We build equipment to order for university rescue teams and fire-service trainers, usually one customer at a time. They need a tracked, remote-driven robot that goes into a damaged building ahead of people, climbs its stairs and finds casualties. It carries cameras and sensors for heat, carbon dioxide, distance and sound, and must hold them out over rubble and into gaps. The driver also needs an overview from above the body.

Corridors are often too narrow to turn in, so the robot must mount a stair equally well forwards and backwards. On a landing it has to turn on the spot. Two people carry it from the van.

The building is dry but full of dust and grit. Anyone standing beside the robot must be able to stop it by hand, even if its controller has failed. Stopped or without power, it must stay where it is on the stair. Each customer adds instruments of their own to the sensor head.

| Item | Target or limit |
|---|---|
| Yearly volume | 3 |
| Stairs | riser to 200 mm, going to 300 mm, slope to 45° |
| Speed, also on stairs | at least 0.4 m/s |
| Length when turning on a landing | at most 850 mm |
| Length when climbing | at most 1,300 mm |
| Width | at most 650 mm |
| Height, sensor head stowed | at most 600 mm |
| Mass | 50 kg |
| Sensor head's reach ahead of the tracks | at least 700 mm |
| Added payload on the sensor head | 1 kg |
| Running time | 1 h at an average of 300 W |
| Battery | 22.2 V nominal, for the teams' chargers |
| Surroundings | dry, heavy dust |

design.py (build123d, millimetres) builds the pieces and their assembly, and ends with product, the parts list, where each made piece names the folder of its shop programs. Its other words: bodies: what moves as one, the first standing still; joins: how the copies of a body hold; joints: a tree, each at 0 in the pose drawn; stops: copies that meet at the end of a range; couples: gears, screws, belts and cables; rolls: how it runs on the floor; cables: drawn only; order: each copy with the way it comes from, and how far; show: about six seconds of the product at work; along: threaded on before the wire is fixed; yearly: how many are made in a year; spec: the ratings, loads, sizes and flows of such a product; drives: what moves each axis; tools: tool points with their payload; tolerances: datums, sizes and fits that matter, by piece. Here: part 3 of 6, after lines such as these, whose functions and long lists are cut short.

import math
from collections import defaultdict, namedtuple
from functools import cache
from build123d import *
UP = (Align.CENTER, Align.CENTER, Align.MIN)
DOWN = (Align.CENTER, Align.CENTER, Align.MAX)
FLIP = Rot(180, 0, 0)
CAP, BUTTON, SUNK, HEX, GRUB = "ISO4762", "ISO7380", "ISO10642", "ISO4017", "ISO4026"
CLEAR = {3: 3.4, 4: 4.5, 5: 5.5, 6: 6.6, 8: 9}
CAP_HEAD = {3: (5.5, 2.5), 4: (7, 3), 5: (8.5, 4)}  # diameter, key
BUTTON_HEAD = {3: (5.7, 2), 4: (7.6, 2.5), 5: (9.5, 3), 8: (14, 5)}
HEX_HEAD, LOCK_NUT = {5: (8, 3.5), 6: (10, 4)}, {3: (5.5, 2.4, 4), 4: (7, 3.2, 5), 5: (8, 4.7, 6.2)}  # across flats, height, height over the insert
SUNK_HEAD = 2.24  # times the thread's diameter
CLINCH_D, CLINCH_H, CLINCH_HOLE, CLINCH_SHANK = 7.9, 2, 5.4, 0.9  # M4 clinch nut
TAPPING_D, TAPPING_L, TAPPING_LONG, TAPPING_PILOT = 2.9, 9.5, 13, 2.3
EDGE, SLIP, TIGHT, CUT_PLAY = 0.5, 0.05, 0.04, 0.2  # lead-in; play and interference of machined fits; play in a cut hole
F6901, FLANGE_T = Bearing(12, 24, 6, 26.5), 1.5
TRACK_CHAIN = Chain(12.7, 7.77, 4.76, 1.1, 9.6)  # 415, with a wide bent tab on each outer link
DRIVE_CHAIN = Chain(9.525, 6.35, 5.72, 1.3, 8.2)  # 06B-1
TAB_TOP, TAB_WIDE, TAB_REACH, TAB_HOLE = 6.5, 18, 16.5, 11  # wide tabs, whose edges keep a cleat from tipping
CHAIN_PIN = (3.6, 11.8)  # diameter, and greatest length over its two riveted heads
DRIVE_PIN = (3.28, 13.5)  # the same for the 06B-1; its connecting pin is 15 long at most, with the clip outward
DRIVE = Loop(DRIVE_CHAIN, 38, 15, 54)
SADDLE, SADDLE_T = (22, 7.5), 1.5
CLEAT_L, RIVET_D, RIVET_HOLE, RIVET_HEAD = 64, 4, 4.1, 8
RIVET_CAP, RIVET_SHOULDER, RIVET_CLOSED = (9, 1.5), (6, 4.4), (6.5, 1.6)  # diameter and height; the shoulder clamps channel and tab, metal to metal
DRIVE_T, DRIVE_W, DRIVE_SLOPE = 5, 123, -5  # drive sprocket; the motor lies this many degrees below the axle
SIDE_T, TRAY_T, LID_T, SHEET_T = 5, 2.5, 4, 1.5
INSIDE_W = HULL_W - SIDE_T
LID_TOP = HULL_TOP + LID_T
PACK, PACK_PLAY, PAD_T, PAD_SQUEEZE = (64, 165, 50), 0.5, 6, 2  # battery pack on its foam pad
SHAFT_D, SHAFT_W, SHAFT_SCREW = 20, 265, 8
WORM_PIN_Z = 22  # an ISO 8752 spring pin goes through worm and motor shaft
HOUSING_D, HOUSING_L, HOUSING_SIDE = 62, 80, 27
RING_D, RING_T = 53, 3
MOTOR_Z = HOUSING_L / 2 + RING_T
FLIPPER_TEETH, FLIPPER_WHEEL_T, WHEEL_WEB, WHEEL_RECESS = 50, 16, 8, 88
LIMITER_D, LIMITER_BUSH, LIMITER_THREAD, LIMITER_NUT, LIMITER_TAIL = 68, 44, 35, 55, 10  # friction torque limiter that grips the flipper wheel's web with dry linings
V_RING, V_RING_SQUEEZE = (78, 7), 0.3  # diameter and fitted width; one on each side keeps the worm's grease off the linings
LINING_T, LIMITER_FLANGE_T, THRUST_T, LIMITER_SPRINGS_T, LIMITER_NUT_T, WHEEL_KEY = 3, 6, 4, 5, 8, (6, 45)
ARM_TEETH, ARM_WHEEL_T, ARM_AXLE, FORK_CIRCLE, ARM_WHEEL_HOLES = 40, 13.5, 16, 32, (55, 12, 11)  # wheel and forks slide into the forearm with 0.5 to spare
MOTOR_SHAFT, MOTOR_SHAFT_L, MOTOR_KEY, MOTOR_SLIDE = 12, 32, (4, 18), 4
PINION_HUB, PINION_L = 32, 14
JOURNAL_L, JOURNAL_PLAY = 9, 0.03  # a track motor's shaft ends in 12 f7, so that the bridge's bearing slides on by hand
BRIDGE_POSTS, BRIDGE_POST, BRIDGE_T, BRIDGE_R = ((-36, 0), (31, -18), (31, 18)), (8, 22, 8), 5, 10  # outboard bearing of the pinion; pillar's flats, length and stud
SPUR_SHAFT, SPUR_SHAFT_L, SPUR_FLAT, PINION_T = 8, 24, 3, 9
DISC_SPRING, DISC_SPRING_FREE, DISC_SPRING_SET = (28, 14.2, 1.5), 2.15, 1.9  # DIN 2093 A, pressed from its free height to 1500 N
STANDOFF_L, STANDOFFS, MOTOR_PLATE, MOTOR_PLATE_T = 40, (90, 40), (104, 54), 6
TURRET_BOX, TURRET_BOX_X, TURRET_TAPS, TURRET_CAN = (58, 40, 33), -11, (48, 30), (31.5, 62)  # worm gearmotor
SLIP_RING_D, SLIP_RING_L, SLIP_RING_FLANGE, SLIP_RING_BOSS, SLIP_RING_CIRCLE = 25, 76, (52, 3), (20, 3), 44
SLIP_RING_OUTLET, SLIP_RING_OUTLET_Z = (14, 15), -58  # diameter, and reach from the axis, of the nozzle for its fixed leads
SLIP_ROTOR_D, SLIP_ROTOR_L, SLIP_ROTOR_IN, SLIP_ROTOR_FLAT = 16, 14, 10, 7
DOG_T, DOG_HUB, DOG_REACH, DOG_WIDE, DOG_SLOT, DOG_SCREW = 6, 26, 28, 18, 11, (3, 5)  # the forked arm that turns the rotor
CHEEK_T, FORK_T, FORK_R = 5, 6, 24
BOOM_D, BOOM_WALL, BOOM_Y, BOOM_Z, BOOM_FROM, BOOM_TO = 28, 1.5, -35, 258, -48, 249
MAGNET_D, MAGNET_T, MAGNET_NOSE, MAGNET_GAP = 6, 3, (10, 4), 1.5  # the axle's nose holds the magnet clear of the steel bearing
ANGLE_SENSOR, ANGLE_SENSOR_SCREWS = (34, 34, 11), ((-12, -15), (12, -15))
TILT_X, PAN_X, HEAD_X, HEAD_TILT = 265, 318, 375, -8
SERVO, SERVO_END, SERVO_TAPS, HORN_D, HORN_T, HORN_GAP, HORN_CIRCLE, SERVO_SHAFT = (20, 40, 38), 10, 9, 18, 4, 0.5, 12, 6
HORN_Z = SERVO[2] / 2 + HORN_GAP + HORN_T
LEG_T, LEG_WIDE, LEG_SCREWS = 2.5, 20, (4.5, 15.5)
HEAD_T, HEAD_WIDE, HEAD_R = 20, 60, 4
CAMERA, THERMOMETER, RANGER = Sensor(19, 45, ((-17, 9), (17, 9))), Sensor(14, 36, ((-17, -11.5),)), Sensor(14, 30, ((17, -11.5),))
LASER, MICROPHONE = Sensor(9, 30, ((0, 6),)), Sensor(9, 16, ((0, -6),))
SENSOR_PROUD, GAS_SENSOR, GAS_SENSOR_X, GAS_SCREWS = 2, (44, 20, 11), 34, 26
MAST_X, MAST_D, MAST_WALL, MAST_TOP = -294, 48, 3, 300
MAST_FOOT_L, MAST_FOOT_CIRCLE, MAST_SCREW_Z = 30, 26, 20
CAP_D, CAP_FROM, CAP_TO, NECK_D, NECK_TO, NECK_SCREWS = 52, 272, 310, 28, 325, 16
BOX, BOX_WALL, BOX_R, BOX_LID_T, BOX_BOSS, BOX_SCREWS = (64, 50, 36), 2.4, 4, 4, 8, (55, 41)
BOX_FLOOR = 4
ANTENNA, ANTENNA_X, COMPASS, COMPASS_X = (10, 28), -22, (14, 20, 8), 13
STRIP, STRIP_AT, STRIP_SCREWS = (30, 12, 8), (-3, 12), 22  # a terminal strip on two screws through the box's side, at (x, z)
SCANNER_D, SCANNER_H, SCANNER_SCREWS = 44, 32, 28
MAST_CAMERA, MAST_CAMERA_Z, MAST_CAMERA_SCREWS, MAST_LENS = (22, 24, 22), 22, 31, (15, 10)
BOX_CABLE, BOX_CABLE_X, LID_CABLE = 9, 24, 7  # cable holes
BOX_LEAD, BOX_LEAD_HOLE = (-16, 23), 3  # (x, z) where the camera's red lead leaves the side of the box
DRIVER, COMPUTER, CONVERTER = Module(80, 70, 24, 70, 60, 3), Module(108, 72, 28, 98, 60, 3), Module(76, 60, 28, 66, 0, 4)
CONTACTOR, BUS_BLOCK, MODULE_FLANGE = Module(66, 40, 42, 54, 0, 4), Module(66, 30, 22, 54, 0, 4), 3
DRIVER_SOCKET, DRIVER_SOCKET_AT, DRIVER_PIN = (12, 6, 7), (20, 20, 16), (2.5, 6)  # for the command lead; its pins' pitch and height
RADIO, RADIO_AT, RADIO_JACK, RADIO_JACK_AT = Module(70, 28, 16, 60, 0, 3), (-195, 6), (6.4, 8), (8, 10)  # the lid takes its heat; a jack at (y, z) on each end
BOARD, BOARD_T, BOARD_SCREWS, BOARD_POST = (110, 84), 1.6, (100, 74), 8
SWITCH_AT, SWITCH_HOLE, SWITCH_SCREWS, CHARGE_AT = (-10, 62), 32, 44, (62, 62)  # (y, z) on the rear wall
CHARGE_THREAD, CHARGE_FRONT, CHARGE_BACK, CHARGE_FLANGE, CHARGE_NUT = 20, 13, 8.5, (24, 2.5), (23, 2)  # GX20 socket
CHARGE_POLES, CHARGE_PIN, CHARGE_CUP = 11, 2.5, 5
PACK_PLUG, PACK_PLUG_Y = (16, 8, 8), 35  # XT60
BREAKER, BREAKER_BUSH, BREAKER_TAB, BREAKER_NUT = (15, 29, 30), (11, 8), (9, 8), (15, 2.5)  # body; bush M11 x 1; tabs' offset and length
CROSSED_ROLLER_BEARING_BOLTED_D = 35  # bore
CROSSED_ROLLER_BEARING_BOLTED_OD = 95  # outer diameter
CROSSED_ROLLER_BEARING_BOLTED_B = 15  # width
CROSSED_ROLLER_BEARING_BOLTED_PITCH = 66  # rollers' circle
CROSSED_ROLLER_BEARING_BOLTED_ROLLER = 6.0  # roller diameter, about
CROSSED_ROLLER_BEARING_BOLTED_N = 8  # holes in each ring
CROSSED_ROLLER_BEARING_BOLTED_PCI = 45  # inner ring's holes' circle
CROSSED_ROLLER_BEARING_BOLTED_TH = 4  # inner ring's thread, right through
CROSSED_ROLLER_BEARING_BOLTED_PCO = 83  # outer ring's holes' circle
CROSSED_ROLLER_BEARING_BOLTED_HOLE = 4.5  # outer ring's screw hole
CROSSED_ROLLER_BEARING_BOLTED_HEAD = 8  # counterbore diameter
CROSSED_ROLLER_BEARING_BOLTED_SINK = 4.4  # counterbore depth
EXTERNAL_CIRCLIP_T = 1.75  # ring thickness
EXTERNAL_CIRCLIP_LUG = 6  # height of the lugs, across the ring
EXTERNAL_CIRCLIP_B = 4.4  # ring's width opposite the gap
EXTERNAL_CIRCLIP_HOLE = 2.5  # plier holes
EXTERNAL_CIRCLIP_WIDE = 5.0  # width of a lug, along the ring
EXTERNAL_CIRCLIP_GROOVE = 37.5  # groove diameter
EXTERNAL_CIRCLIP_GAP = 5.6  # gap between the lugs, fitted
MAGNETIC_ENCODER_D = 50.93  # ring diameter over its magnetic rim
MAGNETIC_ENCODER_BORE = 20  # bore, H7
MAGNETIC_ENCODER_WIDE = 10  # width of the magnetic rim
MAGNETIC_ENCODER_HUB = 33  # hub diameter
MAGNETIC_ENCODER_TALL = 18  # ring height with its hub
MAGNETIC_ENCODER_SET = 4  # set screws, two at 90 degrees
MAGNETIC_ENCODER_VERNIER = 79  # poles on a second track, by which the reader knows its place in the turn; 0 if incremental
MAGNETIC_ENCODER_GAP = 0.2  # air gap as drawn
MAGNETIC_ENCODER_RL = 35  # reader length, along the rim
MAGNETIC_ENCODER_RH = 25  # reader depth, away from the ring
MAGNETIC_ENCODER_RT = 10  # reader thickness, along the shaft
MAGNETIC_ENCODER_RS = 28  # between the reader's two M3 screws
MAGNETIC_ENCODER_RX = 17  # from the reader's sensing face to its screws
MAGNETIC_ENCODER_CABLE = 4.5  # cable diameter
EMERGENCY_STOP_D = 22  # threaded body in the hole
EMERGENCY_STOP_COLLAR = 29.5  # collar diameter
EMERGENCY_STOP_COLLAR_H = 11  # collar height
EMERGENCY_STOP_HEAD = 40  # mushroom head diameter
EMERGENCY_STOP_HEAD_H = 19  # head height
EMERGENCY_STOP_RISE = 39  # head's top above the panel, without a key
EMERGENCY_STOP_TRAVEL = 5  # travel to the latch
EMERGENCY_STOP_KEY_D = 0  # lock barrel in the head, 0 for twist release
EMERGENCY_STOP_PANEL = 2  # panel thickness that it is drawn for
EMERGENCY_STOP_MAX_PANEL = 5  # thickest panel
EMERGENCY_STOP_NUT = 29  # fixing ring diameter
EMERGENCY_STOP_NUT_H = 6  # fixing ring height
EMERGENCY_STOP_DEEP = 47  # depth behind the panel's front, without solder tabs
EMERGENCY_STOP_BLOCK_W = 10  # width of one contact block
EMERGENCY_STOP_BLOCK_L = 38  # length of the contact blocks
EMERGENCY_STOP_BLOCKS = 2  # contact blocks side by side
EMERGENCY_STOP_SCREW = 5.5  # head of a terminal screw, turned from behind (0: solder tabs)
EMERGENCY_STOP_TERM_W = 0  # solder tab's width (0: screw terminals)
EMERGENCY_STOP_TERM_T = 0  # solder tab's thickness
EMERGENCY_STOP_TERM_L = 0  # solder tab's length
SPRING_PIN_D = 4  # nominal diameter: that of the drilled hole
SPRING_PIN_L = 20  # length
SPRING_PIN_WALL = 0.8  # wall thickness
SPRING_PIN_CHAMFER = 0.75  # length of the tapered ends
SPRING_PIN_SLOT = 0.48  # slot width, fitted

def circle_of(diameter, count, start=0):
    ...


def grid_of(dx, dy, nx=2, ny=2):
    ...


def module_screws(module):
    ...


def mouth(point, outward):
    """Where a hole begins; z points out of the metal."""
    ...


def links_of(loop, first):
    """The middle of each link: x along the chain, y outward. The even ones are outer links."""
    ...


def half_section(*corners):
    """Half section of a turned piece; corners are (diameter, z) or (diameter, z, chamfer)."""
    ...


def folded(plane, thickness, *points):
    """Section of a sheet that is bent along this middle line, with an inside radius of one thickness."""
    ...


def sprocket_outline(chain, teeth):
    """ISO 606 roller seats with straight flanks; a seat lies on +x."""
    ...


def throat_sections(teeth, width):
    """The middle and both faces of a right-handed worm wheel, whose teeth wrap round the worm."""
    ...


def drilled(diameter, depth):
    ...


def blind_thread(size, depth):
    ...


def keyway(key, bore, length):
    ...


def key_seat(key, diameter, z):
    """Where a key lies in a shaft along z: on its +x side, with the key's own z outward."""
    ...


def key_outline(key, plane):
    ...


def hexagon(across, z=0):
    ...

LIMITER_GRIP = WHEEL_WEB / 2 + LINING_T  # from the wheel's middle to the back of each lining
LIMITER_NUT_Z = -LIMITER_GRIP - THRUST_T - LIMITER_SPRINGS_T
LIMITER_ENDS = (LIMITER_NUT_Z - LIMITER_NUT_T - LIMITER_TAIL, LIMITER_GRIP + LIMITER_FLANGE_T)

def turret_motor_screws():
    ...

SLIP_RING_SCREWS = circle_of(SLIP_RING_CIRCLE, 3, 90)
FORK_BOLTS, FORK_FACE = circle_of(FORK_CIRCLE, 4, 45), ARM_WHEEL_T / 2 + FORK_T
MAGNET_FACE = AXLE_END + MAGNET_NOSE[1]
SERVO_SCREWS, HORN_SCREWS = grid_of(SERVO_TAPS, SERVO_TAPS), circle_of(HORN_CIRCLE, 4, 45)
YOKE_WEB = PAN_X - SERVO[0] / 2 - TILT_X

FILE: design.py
@cache
def make_wrist_yoke():
    leg, web = HORN_Z + LEG_T / 2, YOKE_WEB - LEG_T / 2
    with BuildPart() as yoke:
        extrude(folded(Plane.XZ, LEG_T, (0, leg), (web, leg), (web, -leg), (0, -leg)), amount=LEG_WIDE / 2, both=True)
        with Locations((0, 0, leg), (0, 0, -leg)):
            Cylinder(LEG_WIDE / 2, LEG_T)
        with Locations(*HORN_SCREWS):
            Hole(CLEAR[3] / 2)
        with Locations(*[Location(Plane.YZ.offset(YOKE_WEB)) * at for at in SERVO_SCREWS]):
            drilled(CLEAR[3], LEG_T)
    return yoke.part


LEG_SCREW_PLACES = [Pos(HEAD_X - PAN_X + x, 0) for x in LEG_SCREWS]
GAS_SCREW_PLACES = [Pos(GAS_SENSOR_X, 0) * at for at in grid_of(GAS_SCREWS, 0, 2, 1)]


@cache
def make_head_leg():
    end = HEAD_X + HEAD_T - PAN_X
    with BuildPart() as leg:
        with BuildSketch() as flat:
            Circle(LEG_WIDE / 2)
            Rectangle(end, LEG_WIDE, align=(Align.MIN, Align.CENTER))
            fillet(flat.vertices().group_by(Axis.X)[-1], 2)
            with Locations(*HORN_SCREWS, *LEG_SCREW_PLACES, *GAS_SCREW_PLACES):
                Circle(CLEAR[3] / 2, mode=Mode.SUBTRACT)
        extrude(amount=LEG_T)
    return leg.part


def sensor_grub(sensor, x, y):
    """A set screw that bears on a sensor from the nearer of top and bottom."""
    side = math.copysign(1, y)
    return mouth((x, y + side * (sensor.d / 2 + 5), HEAD_T / 2), (0, side, 0))


@cache
def make_sensor_block():
    """z looks forward and y up."""
    with BuildPart() as block:
        with BuildSketch():
            RectangleRounded(HEAD_WIDE, 2 * HORN_Z, HEAD_R)
            for sensor in (CAMERA, THERMOMETER, RANGER, LASER, MICROPHONE):
                with Locations(*sensor.places):
                    Circle(sensor.d / 2 + SLIP, mode=Mode.SUBTRACT)
        extrude(amount=HEAD_T)
        for sensor in (CAMERA, THERMOMETER, RANGER):
            with Locations(*[sensor_grub(sensor, *at) for at in sensor.places]):
                drilled(3, sensor.d / 2)
        with Locations(*[mouth((0, s * HORN_Z, z), (0, s, 0)) for z in LEG_SCREWS for s in (-1, 1)]):
            blind_thread(3, 7)
    return block.part


# ---------------------------------------------------------------- Mast

@cache
def make_mast_foot():
    outside = MAST_D - 2 * MAST_WALL - CUT_PLAY
    with BuildPart() as foot:
        revolve(half_section((0, 0), (outside, 0, EDGE), (outside, MAST_FOOT_L, 1), (0, MAST_FOOT_L)), axis=Axis.Z)
        with Locations(*[at * FLIP for at in circle_of(MAST_FOOT_CIRCLE, 3)]):
            blind_thread(4, 10)
        with Locations(mouth((-outside / 2, 0, MAST_SCREW_Z), (-1, 0, 0))):
            blind_thread(4, 11)
    return foot.part


@cache
def make_mast_tube():
    with BuildPart() as tube:
        Cylinder(MAST_D / 2, MAST_TOP - LID_TOP, align=UP)
        Hole(MAST_D / 2 - MAST_WALL)
        with Locations(mouth((-MAST_D / 2, 0, MAST_SCREW_Z), (-1, 0, 0))):
            drilled(CLEAR[4], MAST_D / 2)
    return tube.part


NECK_SCREW_PLACES = grid_of(0, NECK_SCREWS, 1, 2)


@cache
def make_mast_cap():
    socket, seat, top, neck = MAST_D + 2 * SLIP, MAST_TOP - CAP_FROM, CAP_TO - CAP_FROM, NECK_TO - CAP_FROM
    with BuildPart() as cap:
        revolve(half_section((socket, 0, EDGE), (CAP_D, 0), (CAP_D, top, 3), (NECK_D, top), (NECK_D, neck, EDGE), (0, neck), (0, seat), (socket, seat)), axis=Axis.Z)
        with Locations(*[Pos(0, 0, neck) * at for at in NECK_SCREW_PLACES]):
            blind_thread(4, 12)
    return cap.part


MAST_CAMERA_AT = Location(Plane(origin=(BOX[0] / 2, 0, MAST_CAMERA_Z), x_dir=(0, 1, 0), z_dir=(1, 0, 0)))
STRIP_SEAT = Location(Plane(origin=(STRIP_AT[0], BOX_WALL - BOX[1] / 2, STRIP_AT[1]), x_dir=(1, 0, 0), z_dir=(0, 1, 0)))
STRIP_SCREW_PLACES = grid_of(STRIP_SCREWS, 0, 2, 1)


@cache
def make_mast_box():
    with BuildPart() as box:
        with BuildSketch():
            RectangleRounded(BOX[0], BOX[1], BOX_R)
        extrude(amount=BOX[2])
        with BuildSketch(Plane.XY.offset(BOX_FLOOR)):
            Rectangle(BOX[0] - 2 * BOX_WALL, BOX[1] - 2 * BOX_WALL)
            with Locations(*grid_of(*BOX_SCREWS)):
                RectangleRounded(BOX_BOSS + 2, BOX_BOSS + 2, 3, mode=Mode.SUBTRACT)
            with Locations(*[(BOX_SCREWS[0] / 2, s * MAST_CAMERA_SCREWS / 2) for s in (-1, 1)]):
                RectangleRounded(BOX_BOSS + 2, BOX_BOSS, 3, mode=Mode.SUBTRACT)
        extrude(amount=BOX[2], mode=Mode.SUBTRACT)
        with Locations(*[Pos(0, 0, BOX[2]) * at for at in grid_of(*BOX_SCREWS)]):
            drilled(TAPPING_PILOT, TAPPING_LONG - 2)
        with Locations(*[MAST_CAMERA_AT * at for at in circle_of(MAST_CAMERA_SCREWS, 2)]):
            drilled(TAPPING_PILOT, TAPPING_L - 1)
        with Locations(MAST_CAMERA_AT):
            drilled(LID_CABLE, BOX_WALL)
        with Locations(*[Pos(0, 0, BOX_FLOOR) * at for at in NECK_SCREW_PLACES]):
            drilled(CLEAR[4], BOX_FLOOR)
        with Locations((BOX_CABLE_X, 0, BOX_FLOOR)):
            drilled(BOX_CABLE, BOX_FLOOR)
        with Locations(mouth((BOX_LEAD[0], -BOX[1] / 2, BOX_LEAD[1]), (0, -1, 0))):
            drilled(BOX_LEAD_HOLE, BOX_WALL)
        with Locations(*[STRIP_SEAT * at for at in STRIP_SCREW_PLACES]):
            drilled(CLEAR[3], BOX_WALL)
    return box.part


@cache
def make_mast_lid():
    with BuildPart() as lid:
        with BuildSketch():
            RectangleRounded(BOX[0], BOX[1], BOX_R)
            Circle(LID_CABLE / 2, mode=Mode.SUBTRACT)
            with Locations(*grid_of(*BOX_SCREWS), *grid_of(0, SCANNER_SCREWS, 1, 2)):
                Circle(CLEAR[3] / 2, mode=Mode.SUBTRACT)
        extrude(amount=BOX_LID_T)
        chamfer(lid.faces().sort_by(Axis.Z)[-1].outer_wire().edges(), 1)
    return lid.part


@cache
def make_control_board():
    with BuildPart() as board:
        with BuildSketch():
            Rectangle(*BOARD)
            with Locations(*grid_of(*BOARD_SCREWS)):
                Circle(3.2 / 2, mode=Mode.SUBTRACT)
        extrude(amount=BOARD_T)
    return board.part


# ---------------------------------------------------------------- Bought: fasteners and bearings

@cache
def make_screw(standard, size, length):
    with BuildPart() as screw:
        Cylinder(size / 2, length, align=DOWN)
        chamfer(screw.edges().sort_by(Axis.Z)[0], min(0.12 * size, 0.6))
        if standard == CAP:
            (head, key), top = CAP_HEAD[size], size
            revolve(half_section((0, 0), (head, 0), (head, top, 0.1 * size), (0, top)), axis=Axis.Z)
        elif standard == BUTTON:
            (head, key), top = BUTTON_HEAD[size], 0.55 * size
            with BuildSketch(Plane.XZ):
                with BuildLine():
                    Polyline((0.65 * key, top), (0, top), (0, 0), (head / 2, 0), (head / 2, 0.15 * top))
                    RadiusArc((0.65 * key, top), (head / 2, 0.15 * top), 0.55 * head)
                make_face()
            revolve(axis=Axis.Z)
        elif standard == SUNK:
            key, top = BUTTON_HEAD[size][1], 0
            Cone(size / 2, SUNK_HEAD * size / 2, (SUNK_HEAD - 1) * size / 2, align=DOWN)
        elif standard == HEX:
            key, top = 0, HEX_HEAD[size][1]
            extrude(hexagon(HEX_HEAD[size][0]), amount=top)
        else:
            key, top = size / 2, 0
        if key:
            extrude(hexagon(key, top), amount=-0.42 * size, mode=Mode.SUBTRACT)
    return screw.part


@cache
def make_tapping_screw(length):
    with BuildPart() as screw:
        revolve(half_section((0, -length), (0.6, -length), (TAPPING_D, 2.3 - length), (TAPPING_D, 0), (5.5, 0), (5.5, 2.4, 1), (0, 2.4)), axis=Axis.Z)
        with Locations((0, 0, 2.4), Location((0, 0, 2.4), (0, 0, 90))):
            Box(3, 0.7, 1.2, align=DOWN, mode=Mode.SUBTRACT)
    return screw.part


@cache
def make_nut(size):
    with BuildPart() as nut:
        across, height, top = LOCK_NUT[size]
        extrude(hexagon(across), amount=height)
        revolve(half_section((0, height), (across - 0.5, height), (across - 0.5, top, EDGE), (0, top)), axis=Axis.Z)
        Hole(size / 2)
    return nut.part


@cache
def make_plain_nut(size, across, height):
    with BuildPart() as nut:
        extrude(hexagon(across), amount=height)
        Hole(size / 2)
    return nut.part


@cache
def make_dowel(diameter, length):
    with BuildPart() as pin:
        Cylinder(diameter / 2, length, align=UP)
        chamfer(pin.edges().filter_by(GeomType.CIRCLE), 0.1 * diameter)
    return pin.part


@cache
def make_stud(size, length):
    with BuildPart() as stud:
        Cylinder(size / 2, length, align=DOWN)
        chamfer(stud.edges().sort_by(Axis.Z)[0], 0.6)
    return stud.part


@cache
def make_clinch_nut():
    with BuildPart() as nut:
        Cylinder(CLINCH_D / 2, CLINCH_H, align=UP)
        Cylinder(CLINCH_HOLE / 2, CLINCH_SHANK, align=DOWN)
        Hole(4 / 2)
    return nut.part


@cache
def make_spacer(outside, bore, length):
    with BuildPart() as spacer:
        Cylinder(outside / 2, length, align=UP)
        Hole(bore / 2)
    return spacer.part


@cache
def make_large_washer(outside, bore, thickness):
    with BuildPart() as washer:
        Cylinder(outside / 2, thickness, align=UP)
        fillet(washer.edges().filter_by(GeomType.CIRCLE).sort_by(Axis.Z)[-1], 0.2 * thickness)
        Hole(bore / 2)
    return washer.part


@cache
def make_standoff():
    with BuildPart() as standoff:
        extrude(hexagon(7), amount=STANDOFF_L)
        with Locations(FLIP, (0, 0, STANDOFF_L)):
            drilled(4, 12)
    return standoff.part


@cache
def make_board_post():
    with BuildPart() as post:
        extrude(hexagon(5.5), amount=BOARD_POST)
        Cylinder(3 / 2, LID_T, align=DOWN)
        with Locations((0, 0, BOARD_POST)):
            drilled(3, 6)
    return post.part


@cache
def make_bridge_post():
    across, length, stud = BRIDGE_POST
    with BuildPart() as post:
        extrude(hexagon(across), amount=length)
        Cylinder(5 / 2, stud, align=DOWN)
        with Locations((0, 0, length)):
            drilled(5, 10)
    return post.part


@cache
def make_key(key):
    with BuildPart() as part:
        extrude(key_outline(key, Plane.XY), amount=key[0])
        chamfer(part.faces().sort_by(Axis.Z)[0].edges() + part.faces().sort_by(Axis.Z)[-1].edges(), 0.3)
    return part.part


@cache
def make_rivet(diameter, head, grip):
    """A blind rivet as set."""
    bulb = 1.45 * diameter
    with BuildPart() as rivet:
        revolve(half_section((diameter / 2, 0.32 * diameter), (0.65 * head, 0.28 * diameter), (head, 0.1 * diameter), (head, 0), (diameter, 0), (diameter, -grip),
                             (bulb, -grip), (bulb, -grip - 1.4), (diameter, -grip - 3.6), (diameter / 2, -grip - 3.6)), axis=Axis.Z)
    return rivet.part


@cache
def make_cleat_rivet():
    """A solid shoulder rivet as set: z = 0 bears on the channel, and its head lies inside the liner."""
    (cap, cap_t), (shoulder, rise), (closed, closed_t), tab = RIVET_CAP, RIVET_SHOULDER, RIVET_CLOSED, -SADDLE_T - TRACK_CHAIN.plate
    with BuildPart() as rivet:
        revolve(half_section((0, tab - closed_t), (closed, tab - closed_t), (closed, tab), (RIVET_D, tab), (RIVET_D, 0), (shoulder, 0), (shoulder, rise), (cap, rise),
                             (cap, rise + cap_t, 1), (0, rise + cap_t)), axis=Axis.Z)
    return rivet.part


@cache
def make_tube_plug():
    shank = BOOM_D - 2 * BOOM_WALL + 0.7  # squeezed into the tube
    with BuildPart() as plug:
        revolve(half_section((0, 2), (BOOM_D, 2, 1), (BOOM_D, 0), (shank, 0), (shank, -10, 1), (shank - 6, -10), (shank - 6, 0), (0, 0)), axis=Axis.Z)
    return plug.part


@cache
def make_grommet(hole, bore, panel):
    lip, bead = hole + 3.5, hole + 1.6
    with BuildPart() as grommet:
        revolve(half_section((bore, -panel - 2, EDGE), (bead, -panel - 2, 0.8), (bead, -panel), (hole, -panel), (hole, 0), (lip, 0), (lip, 2, 1), (bore, 2, EDGE)), axis=Axis.Z)
    return grommet.part


@cache
def make_disc_spring():
    """As it is pressed; its outer edge stands on z = 0."""
    (outside, bore, thickness), top = DISC_SPRING, DISC_SPRING_SET
    with BuildPart() as spring:
        revolve(half_section((outside - 1, 0), (outside, 0), (outside, thickness), (bore + 1, top), (bore, top), (bore, top - thickness)), axis=Axis.Z)
    return spring.part


def race(bearing):
    return bearing.bore + 0.32 * (bearing.outside - bearing.bore)


@cache
def make_inner_ring(bearing):
    return make_spacer(race(bearing), bearing.bore, bearing.width)


@cache
def make_outer_ring(bearing):
    """With the balls and the two seals, which lie a little below its faces."""
    seal, inside, top = bearing.outside - 0.16 * (bearing.outside - bearing.bore), race(bearing) + 0.4, bearing.width
    with BuildPart() as ring:
        revolve(half_section((inside, 0.3), (seal, 0.3), (seal, 0), (bearing.outside, 0, 0.3), (bearing.outside, top, 0.3), (seal, top), (seal, top - 0.3), (inside, top - 0.3)), axis=Axis.Z)
        if bearing.flange:
            add(make_spacer(bearing.flange, seal, FLANGE_T))
    return ring.part


# ---------------------------------------------------------------- Bought: worm wheels and torque limiters

@cache
def make_flipper_wheel():
    with BuildPart() as wheel:
        loft(throat_sections(FLIPPER_TEETH, FLIPPER_WHEEL_T))
        with Locations(Pos(0, 0, WHEEL_WEB / 2), FLIP * Pos(0, 0, WHEEL_WEB / 2)):
            Cylinder(WHEEL_RECESS / 2, FLIPPER_WHEEL_T, align=UP, mode=Mode.SUBTRACT)
        Hole((LIMITER_BUSH + SLIP) / 2)
    return wheel.part


@cache
def make_arm_wheel():
    with BuildPart() as wheel:
        loft(throat_sections(ARM_TEETH, ARM_WHEEL_T))
        with Locations(Pos(0, 0, ARM_WHEEL_T / 2), FLIP * Pos(0, 0, ARM_WHEEL_T / 2)):
            CounterSinkHole(ARM_AXLE / 2, ARM_AXLE / 2 + EDGE, counter_sink_angle=90)
        with Locations(*FORK_BOLTS):
            Hole(CLEAR[5] / 2)
        with Locations(*circle_of(*ARM_WHEEL_HOLES[:2])):
            Hole(ARM_WHEEL_HOLES[2] / 2)
    return wheel.part


LIMITER_GRUB = mouth((0, LIMITER_THREAD / 2, LIMITER_ENDS[0] + LIMITER_TAIL / 2), (0, 1, 0))


@cache
def make_limiter_hub():
    """With its flange, one lining and the bush that the wheel slips on; z = 0 is the wheel's middle."""
    tail, face = LIMITER_ENDS
    with BuildPart() as hub:
        revolve(half_section((SHAFT_D, tail, EDGE), (LIMITER_THREAD, tail, 1), (LIMITER_THREAD, -LIMITER_GRIP), (LIMITER_BUSH, -LIMITER_GRIP, EDGE), (LIMITER_BUSH, WHEEL_WEB / 2),
                             (LIMITER_D, WHEEL_WEB / 2), (LIMITER_D, face, 1), (SHAFT_D, face, EDGE)), axis=Axis.Z)
        with Locations((0, 0, tail)):
            keyway(WHEEL_KEY, SHAFT_D, face - tail)
        with Locations(LIMITER_GRUB):
            drilled(5, LIMITER_THREAD / 2)
    return hub.part


@cache
def make_limiter_nut():
    """With the other lining, the thrust washer and the disc springs, which it has drawn up."""
    washer, back = -LIMITER_GRIP - THRUST_T, LIMITER_NUT_Z - LIMITER_NUT_T
    with BuildPart() as nut:
        revolve(half_section((LIMITER_BUSH + 1, -WHEEL_WEB / 2), (LIMITER_D, -WHEEL_WEB / 2), (LIMITER_D, washer), (LIMITER_NUT, LIMITER_NUT_Z), (LIMITER_NUT, back, 1),
                             (LIMITER_THREAD, back), (LIMITER_THREAD, LIMITER_NUT_Z), (LIMITER_BUSH + 1, washer)), axis=Axis.Z)
        with Locations(*[Pos(0, 0, back) * at for at in circle_of(LIMITER_NUT, 4, 45)]):
            Cylinder(3, LIMITER_NUT_T, align=UP, mode=Mode.SUBTRACT)  # for a hook spanner
    return nut.part


@cache
def make_v_ring():
    """Stretched over the limiter; its lip presses on the wheel's web at z = 0."""
    (outside, width), bore = V_RING, LIMITER_D - 2 * V_RING_SQUEEZE
    with BuildPart() as ring:
        revolve(half_section((bore, 2.5), (outside - 1, -V_RING_SQUEEZE), (outside, 0.6), (LIMITER_D + 3, 3.4), (outside, 4.2), (outside - 4, width), (bore, width)), axis=Axis.Z)
    return ring.part


# ---------------------------------------------------------------- Bought: chains, motors and electrics

@cache
def make_link(chain, outer, tabbed):
    side = chain.inside / 2 + outer * chain.plate
    with BuildPart() as link:
        with BuildSketch(Plane.XY.offset(side), Plane.XY.offset(-side - chain.plate)):
            SlotCenterToCenter(chain.pitch, chain.height - 0.6 * outer)
        extrude(amount=chain.plate)
        if not outer:
            with GridLocations(chain.pitch, 0, 2, 1):
                Cylinder(chain.roller / 2, chain.inside)
        elif tabbed:
            with Locations((0, 0, side)):
                Box(TAB_WIDE, TAB_TOP, chain.plate, align=(Align.CENTER, Align.MIN, Align.MIN))
            with Locations((0, TAB_TOP, side)):
                Box(TAB_WIDE, chain.plate, TAB_REACH - side, align=(Align.CENTER, Align.MAX, Align.MIN))
            with Locations(mouth((0, TAB_TOP, TAB_HOLE), (0, 1, 0))):
                drilled(RIVET_HOLE, chain.plate)
        if outer:
            diameter, length = CHAIN_PIN if tabbed else DRIVE_PIN
            with Locations(*[turn * Pos(s * chain.pitch / 2, 0, length / 2) for turn in (Pos(), FLIP) for s in (-1, 1)]):
                Cylinder(diameter / 2, length / 2 - side, align=DOWN)  # pin heads
    return link.part


@cache
def make_chain(loop, first):
    links = [make_link(loop.chain, k % 2 == 0, loop.chain is TRACK_CHAIN).moved(at) for k, at in enumerate(links_of(loop, first))]
    with BuildPart() as chain:
        add([solid for link in links for solid in link.solids()])
    return chain.part


PINION_SET_SCREW = mouth((0, PINION_HUB / 2, PINION_L / 2), (0, 1, 0))


@cache
def make_drive_pinion():
    with BuildPart() as pinion:
        extrude(sprocket_outline(DRIVE_CHAIN, DRIVE.far_teeth), amount=DRIVE_T / 2, both=True)
        with Locations((0, 0, -DRIVE_T / 2)):
            Cylinder(PINION_HUB / 2, PINION_L, align=UP)
            keyway(MOTOR_KEY, MOTOR_SHAFT, PINION_L)
        Hole(MOTOR_SHAFT / 2)
        with Locations(PINION_SET_SCREW):
            drilled(5, PINION_HUB / 2)
    return pinion.part


def motor_length(motor):
    return sum(length for _, length in motor.stages)


@cache
def make_motor(motor):
    corners, z = [(0, RING_T), (motor.boss, RING_T, 0.3), (motor.boss, 0)], 0
    for diameter, length in motor.stages:
        corners += [(diameter, z), (diameter, z - length + 0.8), (diameter - 1.6, z - length)]
        z -= length
    with BuildPart() as case:
        revolve(half_section(*corners, (0, z)), axis=Axis.Z)
        with Locations((0, 0, RING_T)):
            drilled(MOTOR_SHAFT + 2 * SLIP, RING_T + 10)
        with Locations(*circle_of(motor.circle, 4, 45)):
            drilled(5, 12)
        with Locations((0, -9, z), (0, 9, z)):
            Box(4.8, 0.8, 5, align=DOWN)  # terminals
    return case.part


@cache
def make_motor_shaft(keyed):
    journal, step = MOTOR_SHAFT - JOURNAL_PLAY, MOTOR_SHAFT_L - JOURNAL_L
    end = [(MOTOR_SHAFT, step), (journal, step), (journal, MOTOR_SHAFT_L, EDGE)] if keyed else [(MOTOR_SHAFT, MOTOR_SHAFT_L, EDGE)]
    with BuildPart() as shaft:
        revolve(half_section((0, -10), (MOTOR_SHAFT, -10), *end, (0, MOTOR_SHAFT_L)), axis=Axis.Z)
        if keyed:
            extrude(key_outline(MOTOR_KEY, key_seat(MOTOR_KEY, MOTOR_SHAFT, DRIVE_W + (DRIVE_T - PINION_L) / 2 - INSIDE_W)), amount=MOTOR_KEY[0])
        else:
            with Locations(mouth((0, 0, MOTOR_Z - WORM_PIN_Z), (0, 1, 0))):
                Hole(SPRING_PIN_D / 2)
    return shaft.part


@cache
def make_turret_motor():
    with BuildPart() as case:
        with Locations((TURRET_BOX_X, 0, 0)):
            Box(*TURRET_BOX, align=DOWN)
        fillet(case.edges().filter_by(Axis.Z), 3)
        with Locations(mouth((TURRET_BOX_X - TURRET_BOX[0] / 2, 0, -TURRET_BOX[2] / 2), (-1, 0, 0))):
            Cylinder(TURRET_CAN[0] / 2, TURRET_CAN[1], align=UP)
        drilled(SPUR_SHAFT + 2 * SLIP, 10)
        with Locations(*turret_motor_screws()):
            drilled(4, 8)
    return case.part


@cache
def make_turret_motor_shaft():
    with BuildPart() as shaft:
        revolve(half_section((0, -10), (SPUR_SHAFT, -10), (SPUR_SHAFT, SPUR_SHAFT_L, EDGE), (0, SPUR_SHAFT_L)), axis=Axis.Z)
        with Locations((SPUR_FLAT, 0, MOTOR_PLATE_T)):
            Box(SPUR_SHAFT, SPUR_SHAFT, SPUR_SHAFT_L, align=(Align.MIN, Align.CENTER, Align.MIN), mode=Mode.SUBTRACT)
    return shaft.part


@cache
def make_slip_ring():
    """z = 0 is its flange's face; the fixed leads leave toward -x."""
    (flange, flange_t), (boss, boss_l) = SLIP_RING_FLANGE, SLIP_RING_BOSS
    with BuildPart() as case:
        revolve(half_section((0, boss_l), (boss, boss_l, EDGE), (boss, 0), (flange, 0), (flange, -flange_t), (SLIP_RING_D, -flange_t),
                             (SLIP_RING_D, -SLIP_RING_L, 1), (0, -SLIP_RING_L)), axis=Axis.Z)
        with Locations(mouth((0, 0, SLIP_RING_OUTLET_Z), (-1, 0, 0))):
            Cylinder(SLIP_RING_OUTLET[0] / 2, SLIP_RING_OUTLET[1], align=UP)
        with Locations((0, 0, boss_l)):
            drilled(SLIP_ROTOR_D + 2 * SLIP, boss_l + SLIP_ROTOR_IN)
        with Locations(*SLIP_RING_SCREWS):
            drilled(CLEAR[3], flange_t)
    return case.part


@cache
def make_slip_ring_rotor():
    """The turning leads leave its end face."""
    with BuildPart() as rotor:
        revolve(half_section((0, -SLIP_ROTOR_IN), (SLIP_ROTOR_D, -SLIP_ROTOR_IN), (SLIP_ROTOR_D, SLIP_ROTOR_L, EDGE), (0, SLIP_ROTOR_L)), axis=Axis.Z)
        with Locations((-SLIP_ROTOR_FLAT, 0, SLIP_ROTOR_L - DOG_T)):
            Box(SLIP_ROTOR_D, SLIP_ROTOR_D, DOG_T, align=(Align.MAX, Align.CENTER, Align.MIN), mode=Mode.SUBTRACT)
    return rotor.part


SERVO_MOUNT = Location(Plane(origin=(-SERVO[0] / 2, 0, 0), x_dir=(0, 1, 0), z_dir=(-1, 0, 0)))


@cache
def make_servo():
    with BuildPart() as case:
        with Locations((0, -SERVO_END, 0)):
            Box(*SERVO, align=(Align.CENTER, Align.MIN, Align.CENTER))
        fillet(case.edges().filter_by(Axis.Z), 2)
        Hole(SERVO_SHAFT / 2 + SLIP)
        with Locations(*[SERVO_MOUNT * at for at in SERVO_SCREWS]):
            drilled(3, 6.5)
    return case.part


@cache
def make_servo_horn():
    """Horn and idler on their common shaft."""
    with BuildPart() as horn:
        with Locations((0, 0, HORN_Z - HORN_T / 2), (0, 0, HORN_T / 2 - HORN_Z)):
            Cylinder(HORN_D / 2, HORN_T)
        with Locations(*HORN_SCREWS):
            Hole(3 / 2)
        Cylinder(SERVO_SHAFT / 2, 2 * HORN_Z)
    return horn.part


@cache
def make_sensor(sensor):
    """A barrel that looks along z from z = 0, with a recessed window."""
    with BuildPart() as barrel:
        revolve(half_section((0, -1.5), (0.55 * sensor.d, -1.5), (0.75 * sensor.d, 0), (sensor.d, 0, EDGE), (sensor.d, -sensor.length, 1.5), (0, -sensor.length)), axis=Axis.Z)
    return barrel.part


@cache
def make_gas_sensor():
    with BuildPart() as sensor:
        Box(*GAS_SENSOR, align=DOWN)
        fillet(sensor.edges().filter_by(Axis.X).group_by(Axis.Z)[0], 5)
        with Locations(*grid_of(GAS_SCREWS, 0, 2, 1)):
            drilled(3, 5)
    return sensor.part


ANGLE_SENSOR_FLANGE = 2


@cache
def make_angle_sensor():
    with BuildPart() as sensor:
        with BuildSketch():
            with Locations((0, -3)):
                RectangleRounded(ANGLE_SENSOR[0], ANGLE_SENSOR[1], 4)
            with Locations(*ANGLE_SENSOR_SCREWS):
                Circle(CLEAR[3] / 2, mode=Mode.SUBTRACT)
        extrude(amount=ANGLE_SENSOR_FLANGE)
        Cylinder(F6901.outside / 2, ANGLE_SENSOR[2], align=UP)
        with Locations(FLIP):
            drilled(race(F6901) + 2, MAGNET_FACE + MAGNET_GAP - HOUSING_SIDE - CHEEK_T)
    return sensor.part


@cache
def make_magnet():
    with BuildPart() as magnet:
        Cylinder(MAGNET_D / 2, MAGNET_T, align=UP)
        chamfer(magnet.edges().filter_by(GeomType.CIRCLE), 0.2)
    return magnet.part


def module_body(module):
    return module.along - 2.5 * module.screw - 2


@cache
def make_module(module, fins):
    """A cased unit on a flange, with cooling fins, and a row of terminals along its +y side."""
    body = module_body(module)
    with BuildPart() as unit:
        with BuildSketch():
            RectangleRounded(module.length, module.width, 3)
            with Locations(*module_screws(module)):
                Circle(CLEAR[module.screw] / 2, mode=Mode.SUBTRACT)
        extrude(amount=MODULE_FLANGE)
        Box(body, module.width, module.height, align=UP)
        with Locations((0, module.width / 2, module.height)):
            Box(body, 20, 8, align=DOWN, mode=Mode.SUBTRACT)
        with Locations((0, module.width / 2 - 5, module.height - 8)):
            with GridLocations(9, 0, int(body // 9), 1):
                Cylinder(2.75, 2.5, align=UP)
        if fins:
            with Locations((0, -5, module.height)):
                with GridLocations(0, (module.width - 10) / (fins + 1), 1, fins):
                    Box(body, 3.5, 6, align=DOWN, mode=Mode.SUBTRACT)
    return unit.part


@cache
def make_motor_driver():
    """Behind its six power terminals stands a keyed socket with three pins: ground, command and enable."""
    (length, width, height), (pitch, pin), floor = DRIVER_SOCKET, DRIVER_PIN, 2
    with BuildPart() as driver:
        add(make_module(DRIVER, 6))
        with Locations(DRIVER_SOCKET_AT):
            Box(length, width, height, align=UP)
            with Locations((0, 0, floor)):
                Box(length - 2, width - 2, height, align=UP, mode=Mode.SUBTRACT)
                Box(pitch, width, height, align=(Align.CENTER, Align.MIN, Align.MIN), mode=Mode.SUBTRACT)  # for the plug's key
            with GridLocations(pitch, 0, 3, 1):
                Box(0.7, 0.7, pin, align=UP)
    return driver.part


RADIO_JACKS = [mouth((s * module_body(RADIO) / 2, *RADIO_JACK_AT), (s, 0, 0)) for s in (-1, 1)]  # antenna; supply and data


@cache
def make_radio():
    with BuildPart() as radio:
        with BuildSketch():
            RectangleRounded(RADIO.length, RADIO.width, 3)
            with Locations(*module_screws(RADIO)):
                Circle(CLEAR[RADIO.screw] / 2, mode=Mode.SUBTRACT)
        extrude(amount=MODULE_FLANGE)
        Box(module_body(RADIO), RADIO.width, RADIO.height, align=UP)
        with Locations(*RADIO_JACKS):
            Cylinder(RADIO_JACK[0] / 2, RADIO_JACK[1], align=UP)
    return radio.part


@cache
def make_antenna():
    with BuildPart() as antenna:
        Cylinder(ANTENNA[0] / 2, ANTENNA[1], align=UP)
        fillet(antenna.edges().sort_by(Axis.Z)[-1], ANTENNA[0] / 4)
    return antenna.part


@cache
def make_terminal_strip():
    with BuildPart() as strip:
        add(make_box_unit(STRIP))
        with Locations(*[at * FLIP for at in STRIP_SCREW_PLACES]):
            drilled(3, STRIP[2] - 1)
    return strip.part


@cache
def make_box_unit(size):
    with BuildPart() as unit:
        Box(*size, align=UP)
        fillet(unit.edges(), min(size) / 12)
    return unit.part


@cache
def make_tape(size):
    """z = 0 is its sticky face, and y = 0 its upper edge."""
    with BuildPart() as tape:
        Box(*size, PACK_PLAY, align=(Align.CENTER, Align.MAX, Align.MIN))
    return tape.part


@cache
def make_battery():
    with BuildPart() as pack:
        add(make_box_unit(PACK))
        with Locations((0, PACK_PLUG_Y, PACK[2])):
            Box(*PACK_PLUG, align=UP)
        chamfer(pack.edges().filter_by(Axis.Z).group_by(Axis.Z)[-1].group_by(Axis.X)[-1], PACK_PLUG[1] / 3)  # keys the plug
    return pack.part


@cache
def make_charge_socket():
    """z = 0 bears on the panel's inner face; its two contacts are sleeves, sunk in the insert."""
    flange, thick = CHARGE_FLANGE
    with BuildPart() as socket:
        revolve(half_section((0, -CHARGE_BACK), (CHARGE_THREAD, -CHARGE_BACK), (CHARGE_THREAD, -thick), (flange, -thick), (flange, 0), (CHARGE_THREAD, 0),
                             (CHARGE_THREAD, CHARGE_FRONT, EDGE), (0, CHARGE_FRONT)), axis=Axis.Z)
        with Locations(*circle_of(CHARGE_POLES, 2, 90)):
            with Locations((0, 0, CHARGE_FRONT)):
                drilled(CHARGE_PIN, CHARGE_FRONT)
            with Locations((0, 0, -CHARGE_BACK)):
                Cylinder(CHARGE_PIN / 2, CHARGE_CUP, align=DOWN)
        with Locations((CHARGE_THREAD / 2 - CHARGE_PIN, 0, CHARGE_FRONT)):
            Box(1.2, 2.2, CHARGE_FRONT, align=DOWN, mode=Mode.SUBTRACT)  # for the plug's key
    return socket.part


@cache
def make_breaker():
    """z = 0 bears on the panel's inner face."""
    with BuildPart() as breaker:
        Box(*BREAKER, align=DOWN)
        fillet(breaker.edges().filter_by(Axis.Z), 2)
        revolve(half_section((0, 0), (BREAKER_BUSH[0], 0), (BREAKER_BUSH[0], BREAKER_BUSH[1], EDGE), (6, BREAKER_BUSH[1]), (6, BREAKER_BUSH[1] + 3, EDGE), (0, BREAKER_BUSH[1] + 3)), axis=Axis.Z)
        with Locations(*[(0, s * BREAKER_TAB[0], -BREAKER[2]) for s in (-1, 1)]):
            Box(6.3, 0.8, BREAKER_TAB[1], align=DOWN)
    return breaker.part


SWITCH_DEEP = 36

@cache
def make_main_switch():
    with BuildPart() as switch:
        with BuildSketch():
            RectangleRounded(SWITCH_SCREWS + 12, SWITCH_HOLE + 8, 8)
            with Locations(*circle_of(SWITCH_SCREWS, 2)):
                Circle(CLEAR[4] / 2, mode=Mode.SUBTRACT)
        extrude(amount=MODULE_FLANGE)
        Cylinder(SWITCH_HOLE / 2 - 0.5, SWITCH_DEEP, align=DOWN)
        with Locations((-8, 0, -SWITCH_DEEP), (8, 0, -SWITCH_DEEP)):
            Cylinder(3, 8, align=DOWN)  # studs
        with Locations((0, 0, MODULE_FLANGE)):
            drilled(10, 10)
    return switch.part


@cache
def make_main_switch_knob():
    with BuildPart() as knob:
        Cylinder(5, 10, align=DOWN)
        Cylinder(14, 5, align=UP)
        Box(9, 34, 16, align=UP)
        fillet(knob.edges().group_by(Axis.Z)[-1], 2)
    return knob.part


@cache
def make_scanner():
    waist = 0.45 * SCANNER_H
    with BuildPart() as scanner:
        revolve(half_section((0, 0), (SCANNER_D, 0), (SCANNER_D, waist, 1), (SCANNER_D - 6, waist), (SCANNER_D - 9, SCANNER_H - 3), (SCANNER_D - 6, SCANNER_H - 3),
                             (SCANNER_D - 6, SCANNER_H, 1), (0, SCANNER_H)), axis=Axis.Z)
        with Locations(*[at * FLIP for at in grid_of(0, SCANNER_SCREWS, 1, 2)]):
            drilled(3, 6)
    return scanner.part


@cache
def make_mast_camera():
    with BuildPart() as camera:
        with BuildSketch():
            RectangleRounded(MAST_CAMERA_SCREWS + 7, MAST_CAMERA[1], 3)
            with Locations(*circle_of(MAST_CAMERA_SCREWS, 2)):
                Circle(CLEAR[3] / 2, mode=Mode.SUBTRACT)
        extrude(amount=2)
        Box(*MAST_CAMERA, align=UP)
        front = MAST_CAMERA[2] + MAST_LENS[1]
        revolve(half_section((0, 0), (MAST_LENS[0], 0), (MAST_LENS[0], front, EDGE), (MAST_LENS[0] - 4, front), (MAST_LENS[0] - 7, front - 1.5), (0, front - 1.5)), axis=Axis.Z)
    return camera.part


def reader_screws():
    return [Pos(MAGNETIC_ENCODER_D / 2 + MAGNETIC_ENCODER_GAP + MAGNETIC_ENCODER_RX, s * MAGNETIC_ENCODER_RS / 2) for s in (-1, 1)]


# ---------------------------------------------------------------- Bought: catalogue units

@cache
def make_crossed_roller_bearing_bolted_outer_ring():
    p, h, c = CROSSED_ROLLER_BEARING_BOLTED_PITCH / 2, CROSSED_ROLLER_BEARING_BOLTED_ROLLER * 0.707, CROSSED_ROLLER_BEARING_BOLTED_B / 2
    with BuildPart() as ring:
        with BuildSketch(Plane.XZ):
            with BuildLine():  # the V is the rollers' track
                Polyline((p + 0.25, 0), (CROSSED_ROLLER_BEARING_BOLTED_OD / 2, 0), (CROSSED_ROLLER_BEARING_BOLTED_OD / 2, CROSSED_ROLLER_BEARING_BOLTED_B), (p + 0.25, CROSSED_ROLLER_BEARING_BOLTED_B), (p + 0.25, c + h), (p + 0.25 + h, c), (p + 0.25, c - h), close=True)
            make_face()
        revolve(axis=Axis.Z)
        chamfer(ring.edges().filter_by(GeomType.CIRCLE).group_by(SortBy.RADIUS)[-1], CROSSED_ROLLER_BEARING_BOLTED_B * 0.05)
        with Locations((0, 0, CROSSED_ROLLER_BEARING_BOLTED_B)):
            with PolarLocations(CROSSED_ROLLER_BEARING_BOLTED_PCO / 2, CROSSED_ROLLER_BEARING_BOLTED_N):
                CounterBoreHole(CROSSED_ROLLER_BEARING_BOLTED_HOLE / 2, CROSSED_ROLLER_BEARING_BOLTED_HEAD / 2, CROSSED_ROLLER_BEARING_BOLTED_SINK)
    return ring.part


@cache
def make_crossed_roller_bearing_bolted_inner_ring():
    p, h, c = CROSSED_ROLLER_BEARING_BOLTED_PITCH / 2, CROSSED_ROLLER_BEARING_BOLTED_ROLLER * 0.707, CROSSED_ROLLER_BEARING_BOLTED_B / 2
    with BuildPart() as ring:
        with BuildSketch(Plane.XZ):
            with BuildLine():
                Polyline((CROSSED_ROLLER_BEARING_BOLTED_D / 2, 0), (p - 0.25, 0), (p - 0.25, c - h), (p, c - h), (p + h, c), (p, c + h), (p - 0.25, c + h), (p - 0.25, CROSSED_ROLLER_BEARING_BOLTED_B), (CROSSED_ROLLER_BEARING_BOLTED_D / 2, CROSSED_ROLLER_BEARING_BOLTED_B), close=True)
            make_face()
        revolve(axis=Axis.Z)
        chamfer(ring.edges().filter_by(GeomType.CIRCLE).group_by(SortBy.RADIUS)[0], CROSSED_ROLLER_BEARING_BOLTED_B * 0.05)
        with PolarLocations(CROSSED_ROLLER_BEARING_BOLTED_PCI / 2, CROSSED_ROLLER_BEARING_BOLTED_N):
            Cylinder(CROSSED_ROLLER_BEARING_BOLTED_TH / 2, 2 * CROSSED_ROLLER_BEARING_BOLTED_B, mode=Mode.SUBTRACT)  # tapped through
    return ring.part


@cache
def make_external_circlip_ring():
    inner = EXTERNAL_CIRCLIP_GROOVE / 2  # it sits on the groove's floor
    across = EXTERNAL_CIRCLIP_GAP / 2 + EXTERNAL_CIRCLIP_WIDE / 2  # from the middle to a plier hole
    with BuildPart() as ring:
        with BuildSketch() as flat:
            with Locations((0, 0.2 * EXTERNAL_CIRCLIP_B)):
                Circle(inner + 0.8 * EXTERNAL_CIRCLIP_B)  # off centre: the ring thins towards its lugs
            with Locations((-across, -0.6 * inner), (across, -0.6 * inner)):
                Rectangle(EXTERNAL_CIRCLIP_WIDE, inner + EXTERNAL_CIRCLIP_LUG, align=(Align.CENTER, Align.MAX))
            Circle(inner + EXTERNAL_CIRCLIP_LUG, mode=Mode.INTERSECT)
            Circle(inner, mode=Mode.SUBTRACT)
            Rectangle(EXTERNAL_CIRCLIP_GAP, inner + 2 * EXTERNAL_CIRCLIP_LUG, align=(Align.CENTER, Align.MAX), mode=Mode.SUBTRACT)
            fillet(flat.vertices(), 0.15 * EXTERNAL_CIRCLIP_B)
            down = math.sqrt((inner + EXTERNAL_CIRCLIP_LUG - EXTERNAL_CIRCLIP_HOLE) ** 2 - across**2)
            with Locations((-across, -down), (across, -down)):
                Circle(EXTERNAL_CIRCLIP_HOLE / 2, mode=Mode.SUBTRACT)  # for the pliers
        extrude(amount=EXTERNAL_CIRCLIP_T)
    return ring.part


@cache
def make_magnetic_encoder_reader():
    face = MAGNETIC_ENCODER_D / 2 + MAGNETIC_ENCODER_GAP
    with BuildPart() as reader:
        with Locations((face, 0, 0)):
            Box(MAGNETIC_ENCODER_RH, MAGNETIC_ENCODER_RL, MAGNETIC_ENCODER_RT, align=(Align.MIN, Align.CENTER, Align.MIN))
        fillet(reader.edges().filter_by(Axis.Z), 1.5)
        chamfer(reader.faces().sort_by(Axis.Z)[-1].edges(), 0.5)
        for wide, deep in ((3.4, MAGNETIC_ENCODER_RT), (5.8, 3.2)):  # slots for M3 socket heads, to set the air gap
            with BuildSketch(Plane.XY.offset(MAGNETIC_ENCODER_RT)):
                with Locations((face + MAGNETIC_ENCODER_RX, -MAGNETIC_ENCODER_RS / 2), (face + MAGNETIC_ENCODER_RX, MAGNETIC_ENCODER_RS / 2)):
                    SlotCenterToCenter(2, wide)
            extrude(amount=-deep, mode=Mode.SUBTRACT)
        with Locations(Location((face + MAGNETIC_ENCODER_RH, 0, MAGNETIC_ENCODER_RT / 2), (0, 90, 0))):
            Cylinder(MAGNETIC_ENCODER_CABLE / 2 + 1.2, 4, align=(Align.CENTER, Align.CENTER, Align.MIN))  # the cable's sleeve
        with Locations((face + 4, 0, MAGNETIC_ENCODER_RT)):
            Cylinder(1, 0.6, mode=Mode.SUBTRACT)  # marks the sensing point
    return reader.part


@cache
def make_magnetic_encoder_ring():
    up = (Align.CENTER, Align.CENTER, Align.MIN)
    with BuildPart() as ring:
        Cylinder(MAGNETIC_ENCODER_D / 2, MAGNETIC_ENCODER_WIDE, align=up)
        for z in (0, MAGNETIC_ENCODER_WIDE - 0.4):  # the edges of the magnetic rim, 1.5 mm thick
            with BuildSketch(Plane.XY.offset(z)):
                Circle(MAGNETIC_ENCODER_D / 2 - 1.5)
                Circle(MAGNETIC_ENCODER_D / 2 - 1.8, mode=Mode.SUBTRACT)
            extrude(amount=0.4, mode=Mode.SUBTRACT)
        if MAGNETIC_ENCODER_VERNIER:
            with BuildSketch(Plane.XY.offset(MAGNETIC_ENCODER_WIDE / 2 - 0.15)):  # parts the two tracks
                Circle(MAGNETIC_ENCODER_D / 2 + 1)
                Circle(MAGNETIC_ENCODER_D / 2 - 0.2, mode=Mode.SUBTRACT)
            extrude(amount=0.3, mode=Mode.SUBTRACT)
        Cylinder(MAGNETIC_ENCODER_HUB / 2, MAGNETIC_ENCODER_TALL, align=up)
        chamfer(ring.edges().group_by(Axis.Z)[-1], 0.5)
        Cylinder(MAGNETIC_ENCODER_BORE / 2, MAGNETIC_ENCODER_TALL, align=up, mode=Mode.SUBTRACT)
        for turn in (0, 90):
            with Locations(Location((0, 0, MAGNETIC_ENCODER_WIDE + 4), (-turn, 90 - turn, 0))):
                Cylinder(MAGNETIC_ENCODER_SET / 2, MAGNETIC_ENCODER_HUB, align=up, mode=Mode.SUBTRACT)
    return ring.part


@cache
def make_emergency_stop_body():
    with BuildPart() as body:
        Cylinder(EMERGENCY_STOP_COLLAR / 2, EMERGENCY_STOP_COLLAR_H, align=(Align.CENTER, Align.CENTER, Align.MIN))
        fillet(body.edges().group_by(Axis.Z)[-1], 1.2)
        Cylinder(EMERGENCY_STOP_D / 2, EMERGENCY_STOP_MAX_PANEL + EMERGENCY_STOP_NUT_H + 2, rotation=(180, 0, 0), align=(Align.CENTER, Align.CENTER, Align.MIN))
        with Locations((0, 0, EMERGENCY_STOP_COLLAR_H)):
            Cylinder(0.41 * EMERGENCY_STOP_D + 0.15, 2 * EMERGENCY_STOP_TRAVEL + 2, mode=Mode.SUBTRACT)  # the head's stem slides here
    return body.part


@cache
def make_emergency_stop_head():
    with BuildPart() as head:
        with Locations((0, 0, EMERGENCY_STOP_RISE - EMERGENCY_STOP_HEAD_H / 2)):
            Cylinder(EMERGENCY_STOP_HEAD / 2, EMERGENCY_STOP_HEAD_H)
        fillet(head.edges().group_by(Axis.Z)[-1], 0.5 * EMERGENCY_STOP_HEAD_H)
        fillet(head.edges().group_by(Axis.Z)[0], 1.5)
        with Locations((0, 0, EMERGENCY_STOP_COLLAR_H - 0.8)):
            Cylinder(0.41 * EMERGENCY_STOP_D, EMERGENCY_STOP_RISE - EMERGENCY_STOP_COLLAR_H - 2, align=(Align.CENTER, Align.CENTER, Align.MIN))
        if EMERGENCY_STOP_KEY_D:
            with Locations((0, 0, EMERGENCY_STOP_RISE - 1)):
                Cylinder(EMERGENCY_STOP_KEY_D / 2, 5, align=(Align.CENTER, Align.CENTER, Align.MIN))
            with Locations((0, 0, EMERGENCY_STOP_RISE + 4)):
                Box(2, 0.55 * EMERGENCY_STOP_KEY_D, 6, mode=Mode.SUBTRACT)  # keyway
        else:
            with BuildSketch(Plane.XY.offset(EMERGENCY_STOP_RISE)):  # arrows that show the way to turn
                for a in (0, 120, 240):
                    SlotArc(CenterArc((0, 0), 0.19 * EMERGENCY_STOP_HEAD, a, 60), 0.035 * EMERGENCY_STOP_HEAD)
                    with Locations(Location((0.19 * EMERGENCY_STOP_HEAD * math.cos(math.radians(a)), 0.19 * EMERGENCY_STOP_HEAD * math.sin(math.radians(a)), 0), (0, 0, a + 30))):
                        RegularPolygon(0.07 * EMERGENCY_STOP_HEAD, 3)
            extrude(amount=-0.7, mode=Mode.SUBTRACT)
    return head.part


@cache
def make_emergency_stop_nut():
    with BuildPart() as nut:
        with Locations((0, 0, -EMERGENCY_STOP_PANEL - EMERGENCY_STOP_NUT_H / 2)):
            Cylinder(EMERGENCY_STOP_NUT / 2, EMERGENCY_STOP_NUT_H)
            with PolarLocations(EMERGENCY_STOP_NUT / 2, 12):
                Cylinder(0.05 * EMERGENCY_STOP_NUT, EMERGENCY_STOP_NUT_H, mode=Mode.SUBTRACT)
            Cylinder(EMERGENCY_STOP_D / 2, EMERGENCY_STOP_NUT_H, mode=Mode.SUBTRACT)
    return nut.part


@cache
def make_emergency_stop_contacts():
    top = -EMERGENCY_STOP_MAX_PANEL - EMERGENCY_STOP_NUT_H - 2
    with BuildPart() as contacts:
        with Locations((0, 0, top - 3)):
            Box(EMERGENCY_STOP_COLLAR, EMERGENCY_STOP_COLLAR, 6)  # coupling on the body's end
        fillet(contacts.edges().filter_by(Axis.Z), 2)
        with Locations((0, 0, (top - 6 - EMERGENCY_STOP_DEEP) / 2)):
            with GridLocations(EMERGENCY_STOP_BLOCK_W, 0, EMERGENCY_STOP_BLOCKS, 1):
                Box(EMERGENCY_STOP_BLOCK_W - 0.3, EMERGENCY_STOP_BLOCK_L, EMERGENCY_STOP_DEEP + top - 6)
        if EMERGENCY_STOP_SCREW:
            with GridLocations(EMERGENCY_STOP_BLOCK_W, EMERGENCY_STOP_BLOCK_L, EMERGENCY_STOP_BLOCKS, 2):
                with Locations((0, 0, 8 - EMERGENCY_STOP_DEEP)):
                    Box(4.5, 12, 4.5, mode=Mode.SUBTRACT)  # the wire goes in at the block's end
            with GridLocations(EMERGENCY_STOP_BLOCK_W, EMERGENCY_STOP_BLOCK_L - 10, EMERGENCY_STOP_BLOCKS, 2):
                with Locations((0, 0, -EMERGENCY_STOP_DEEP)):
                    Cylinder(EMERGENCY_STOP_SCREW / 2 + 0.5, 6, mode=Mode.SUBTRACT)
                with Locations((0, 0, 2.2 - EMERGENCY_STOP_DEEP)):
                    Cylinder(EMERGENCY_STOP_SCREW / 2, 2.4)  # terminal screw, sunk
                with Locations((0, 0, 1 - EMERGENCY_STOP_DEEP)):
                    Box(EMERGENCY_STOP_SCREW, 1, 1.6, mode=Mode.SUBTRACT)
        else:
            with Locations((0, 0, -EMERGENCY_STOP_DEEP - EMERGENCY_STOP_TERM_L / 2)):
                with GridLocations(EMERGENCY_STOP_BLOCK_W, EMERGENCY_STOP_BLOCK_L - 1.6 * EMERGENCY_STOP_TERM_W, EMERGENCY_STOP_BLOCKS, 2):
                    Box(EMERGENCY_STOP_TERM_W, EMERGENCY_STOP_TERM_T, EMERGENCY_STOP_TERM_L)
    return contacts.part


@cache
def make_spring_pin_pin():
    with BuildPart() as pin:
        with Locations((0, 0, -SPRING_PIN_L / 2)):
            Cylinder(SPRING_PIN_D / 2, SPRING_PIN_L)
            chamfer(pin.edges().filter_by(GeomType.CIRCLE), SPRING_PIN_CHAMFER, 0.5 * SPRING_PIN_WALL)
            Cylinder(SPRING_PIN_D / 2 - SPRING_PIN_WALL, SPRING_PIN_L, mode=Mode.SUBTRACT)
        with Locations((0, -SPRING_PIN_D / 2, -SPRING_PIN_L / 2)):
            Box(SPRING_PIN_SLOT, SPRING_PIN_D, SPRING_PIN_L, mode=Mode.SUBTRACT)
    return pin.part
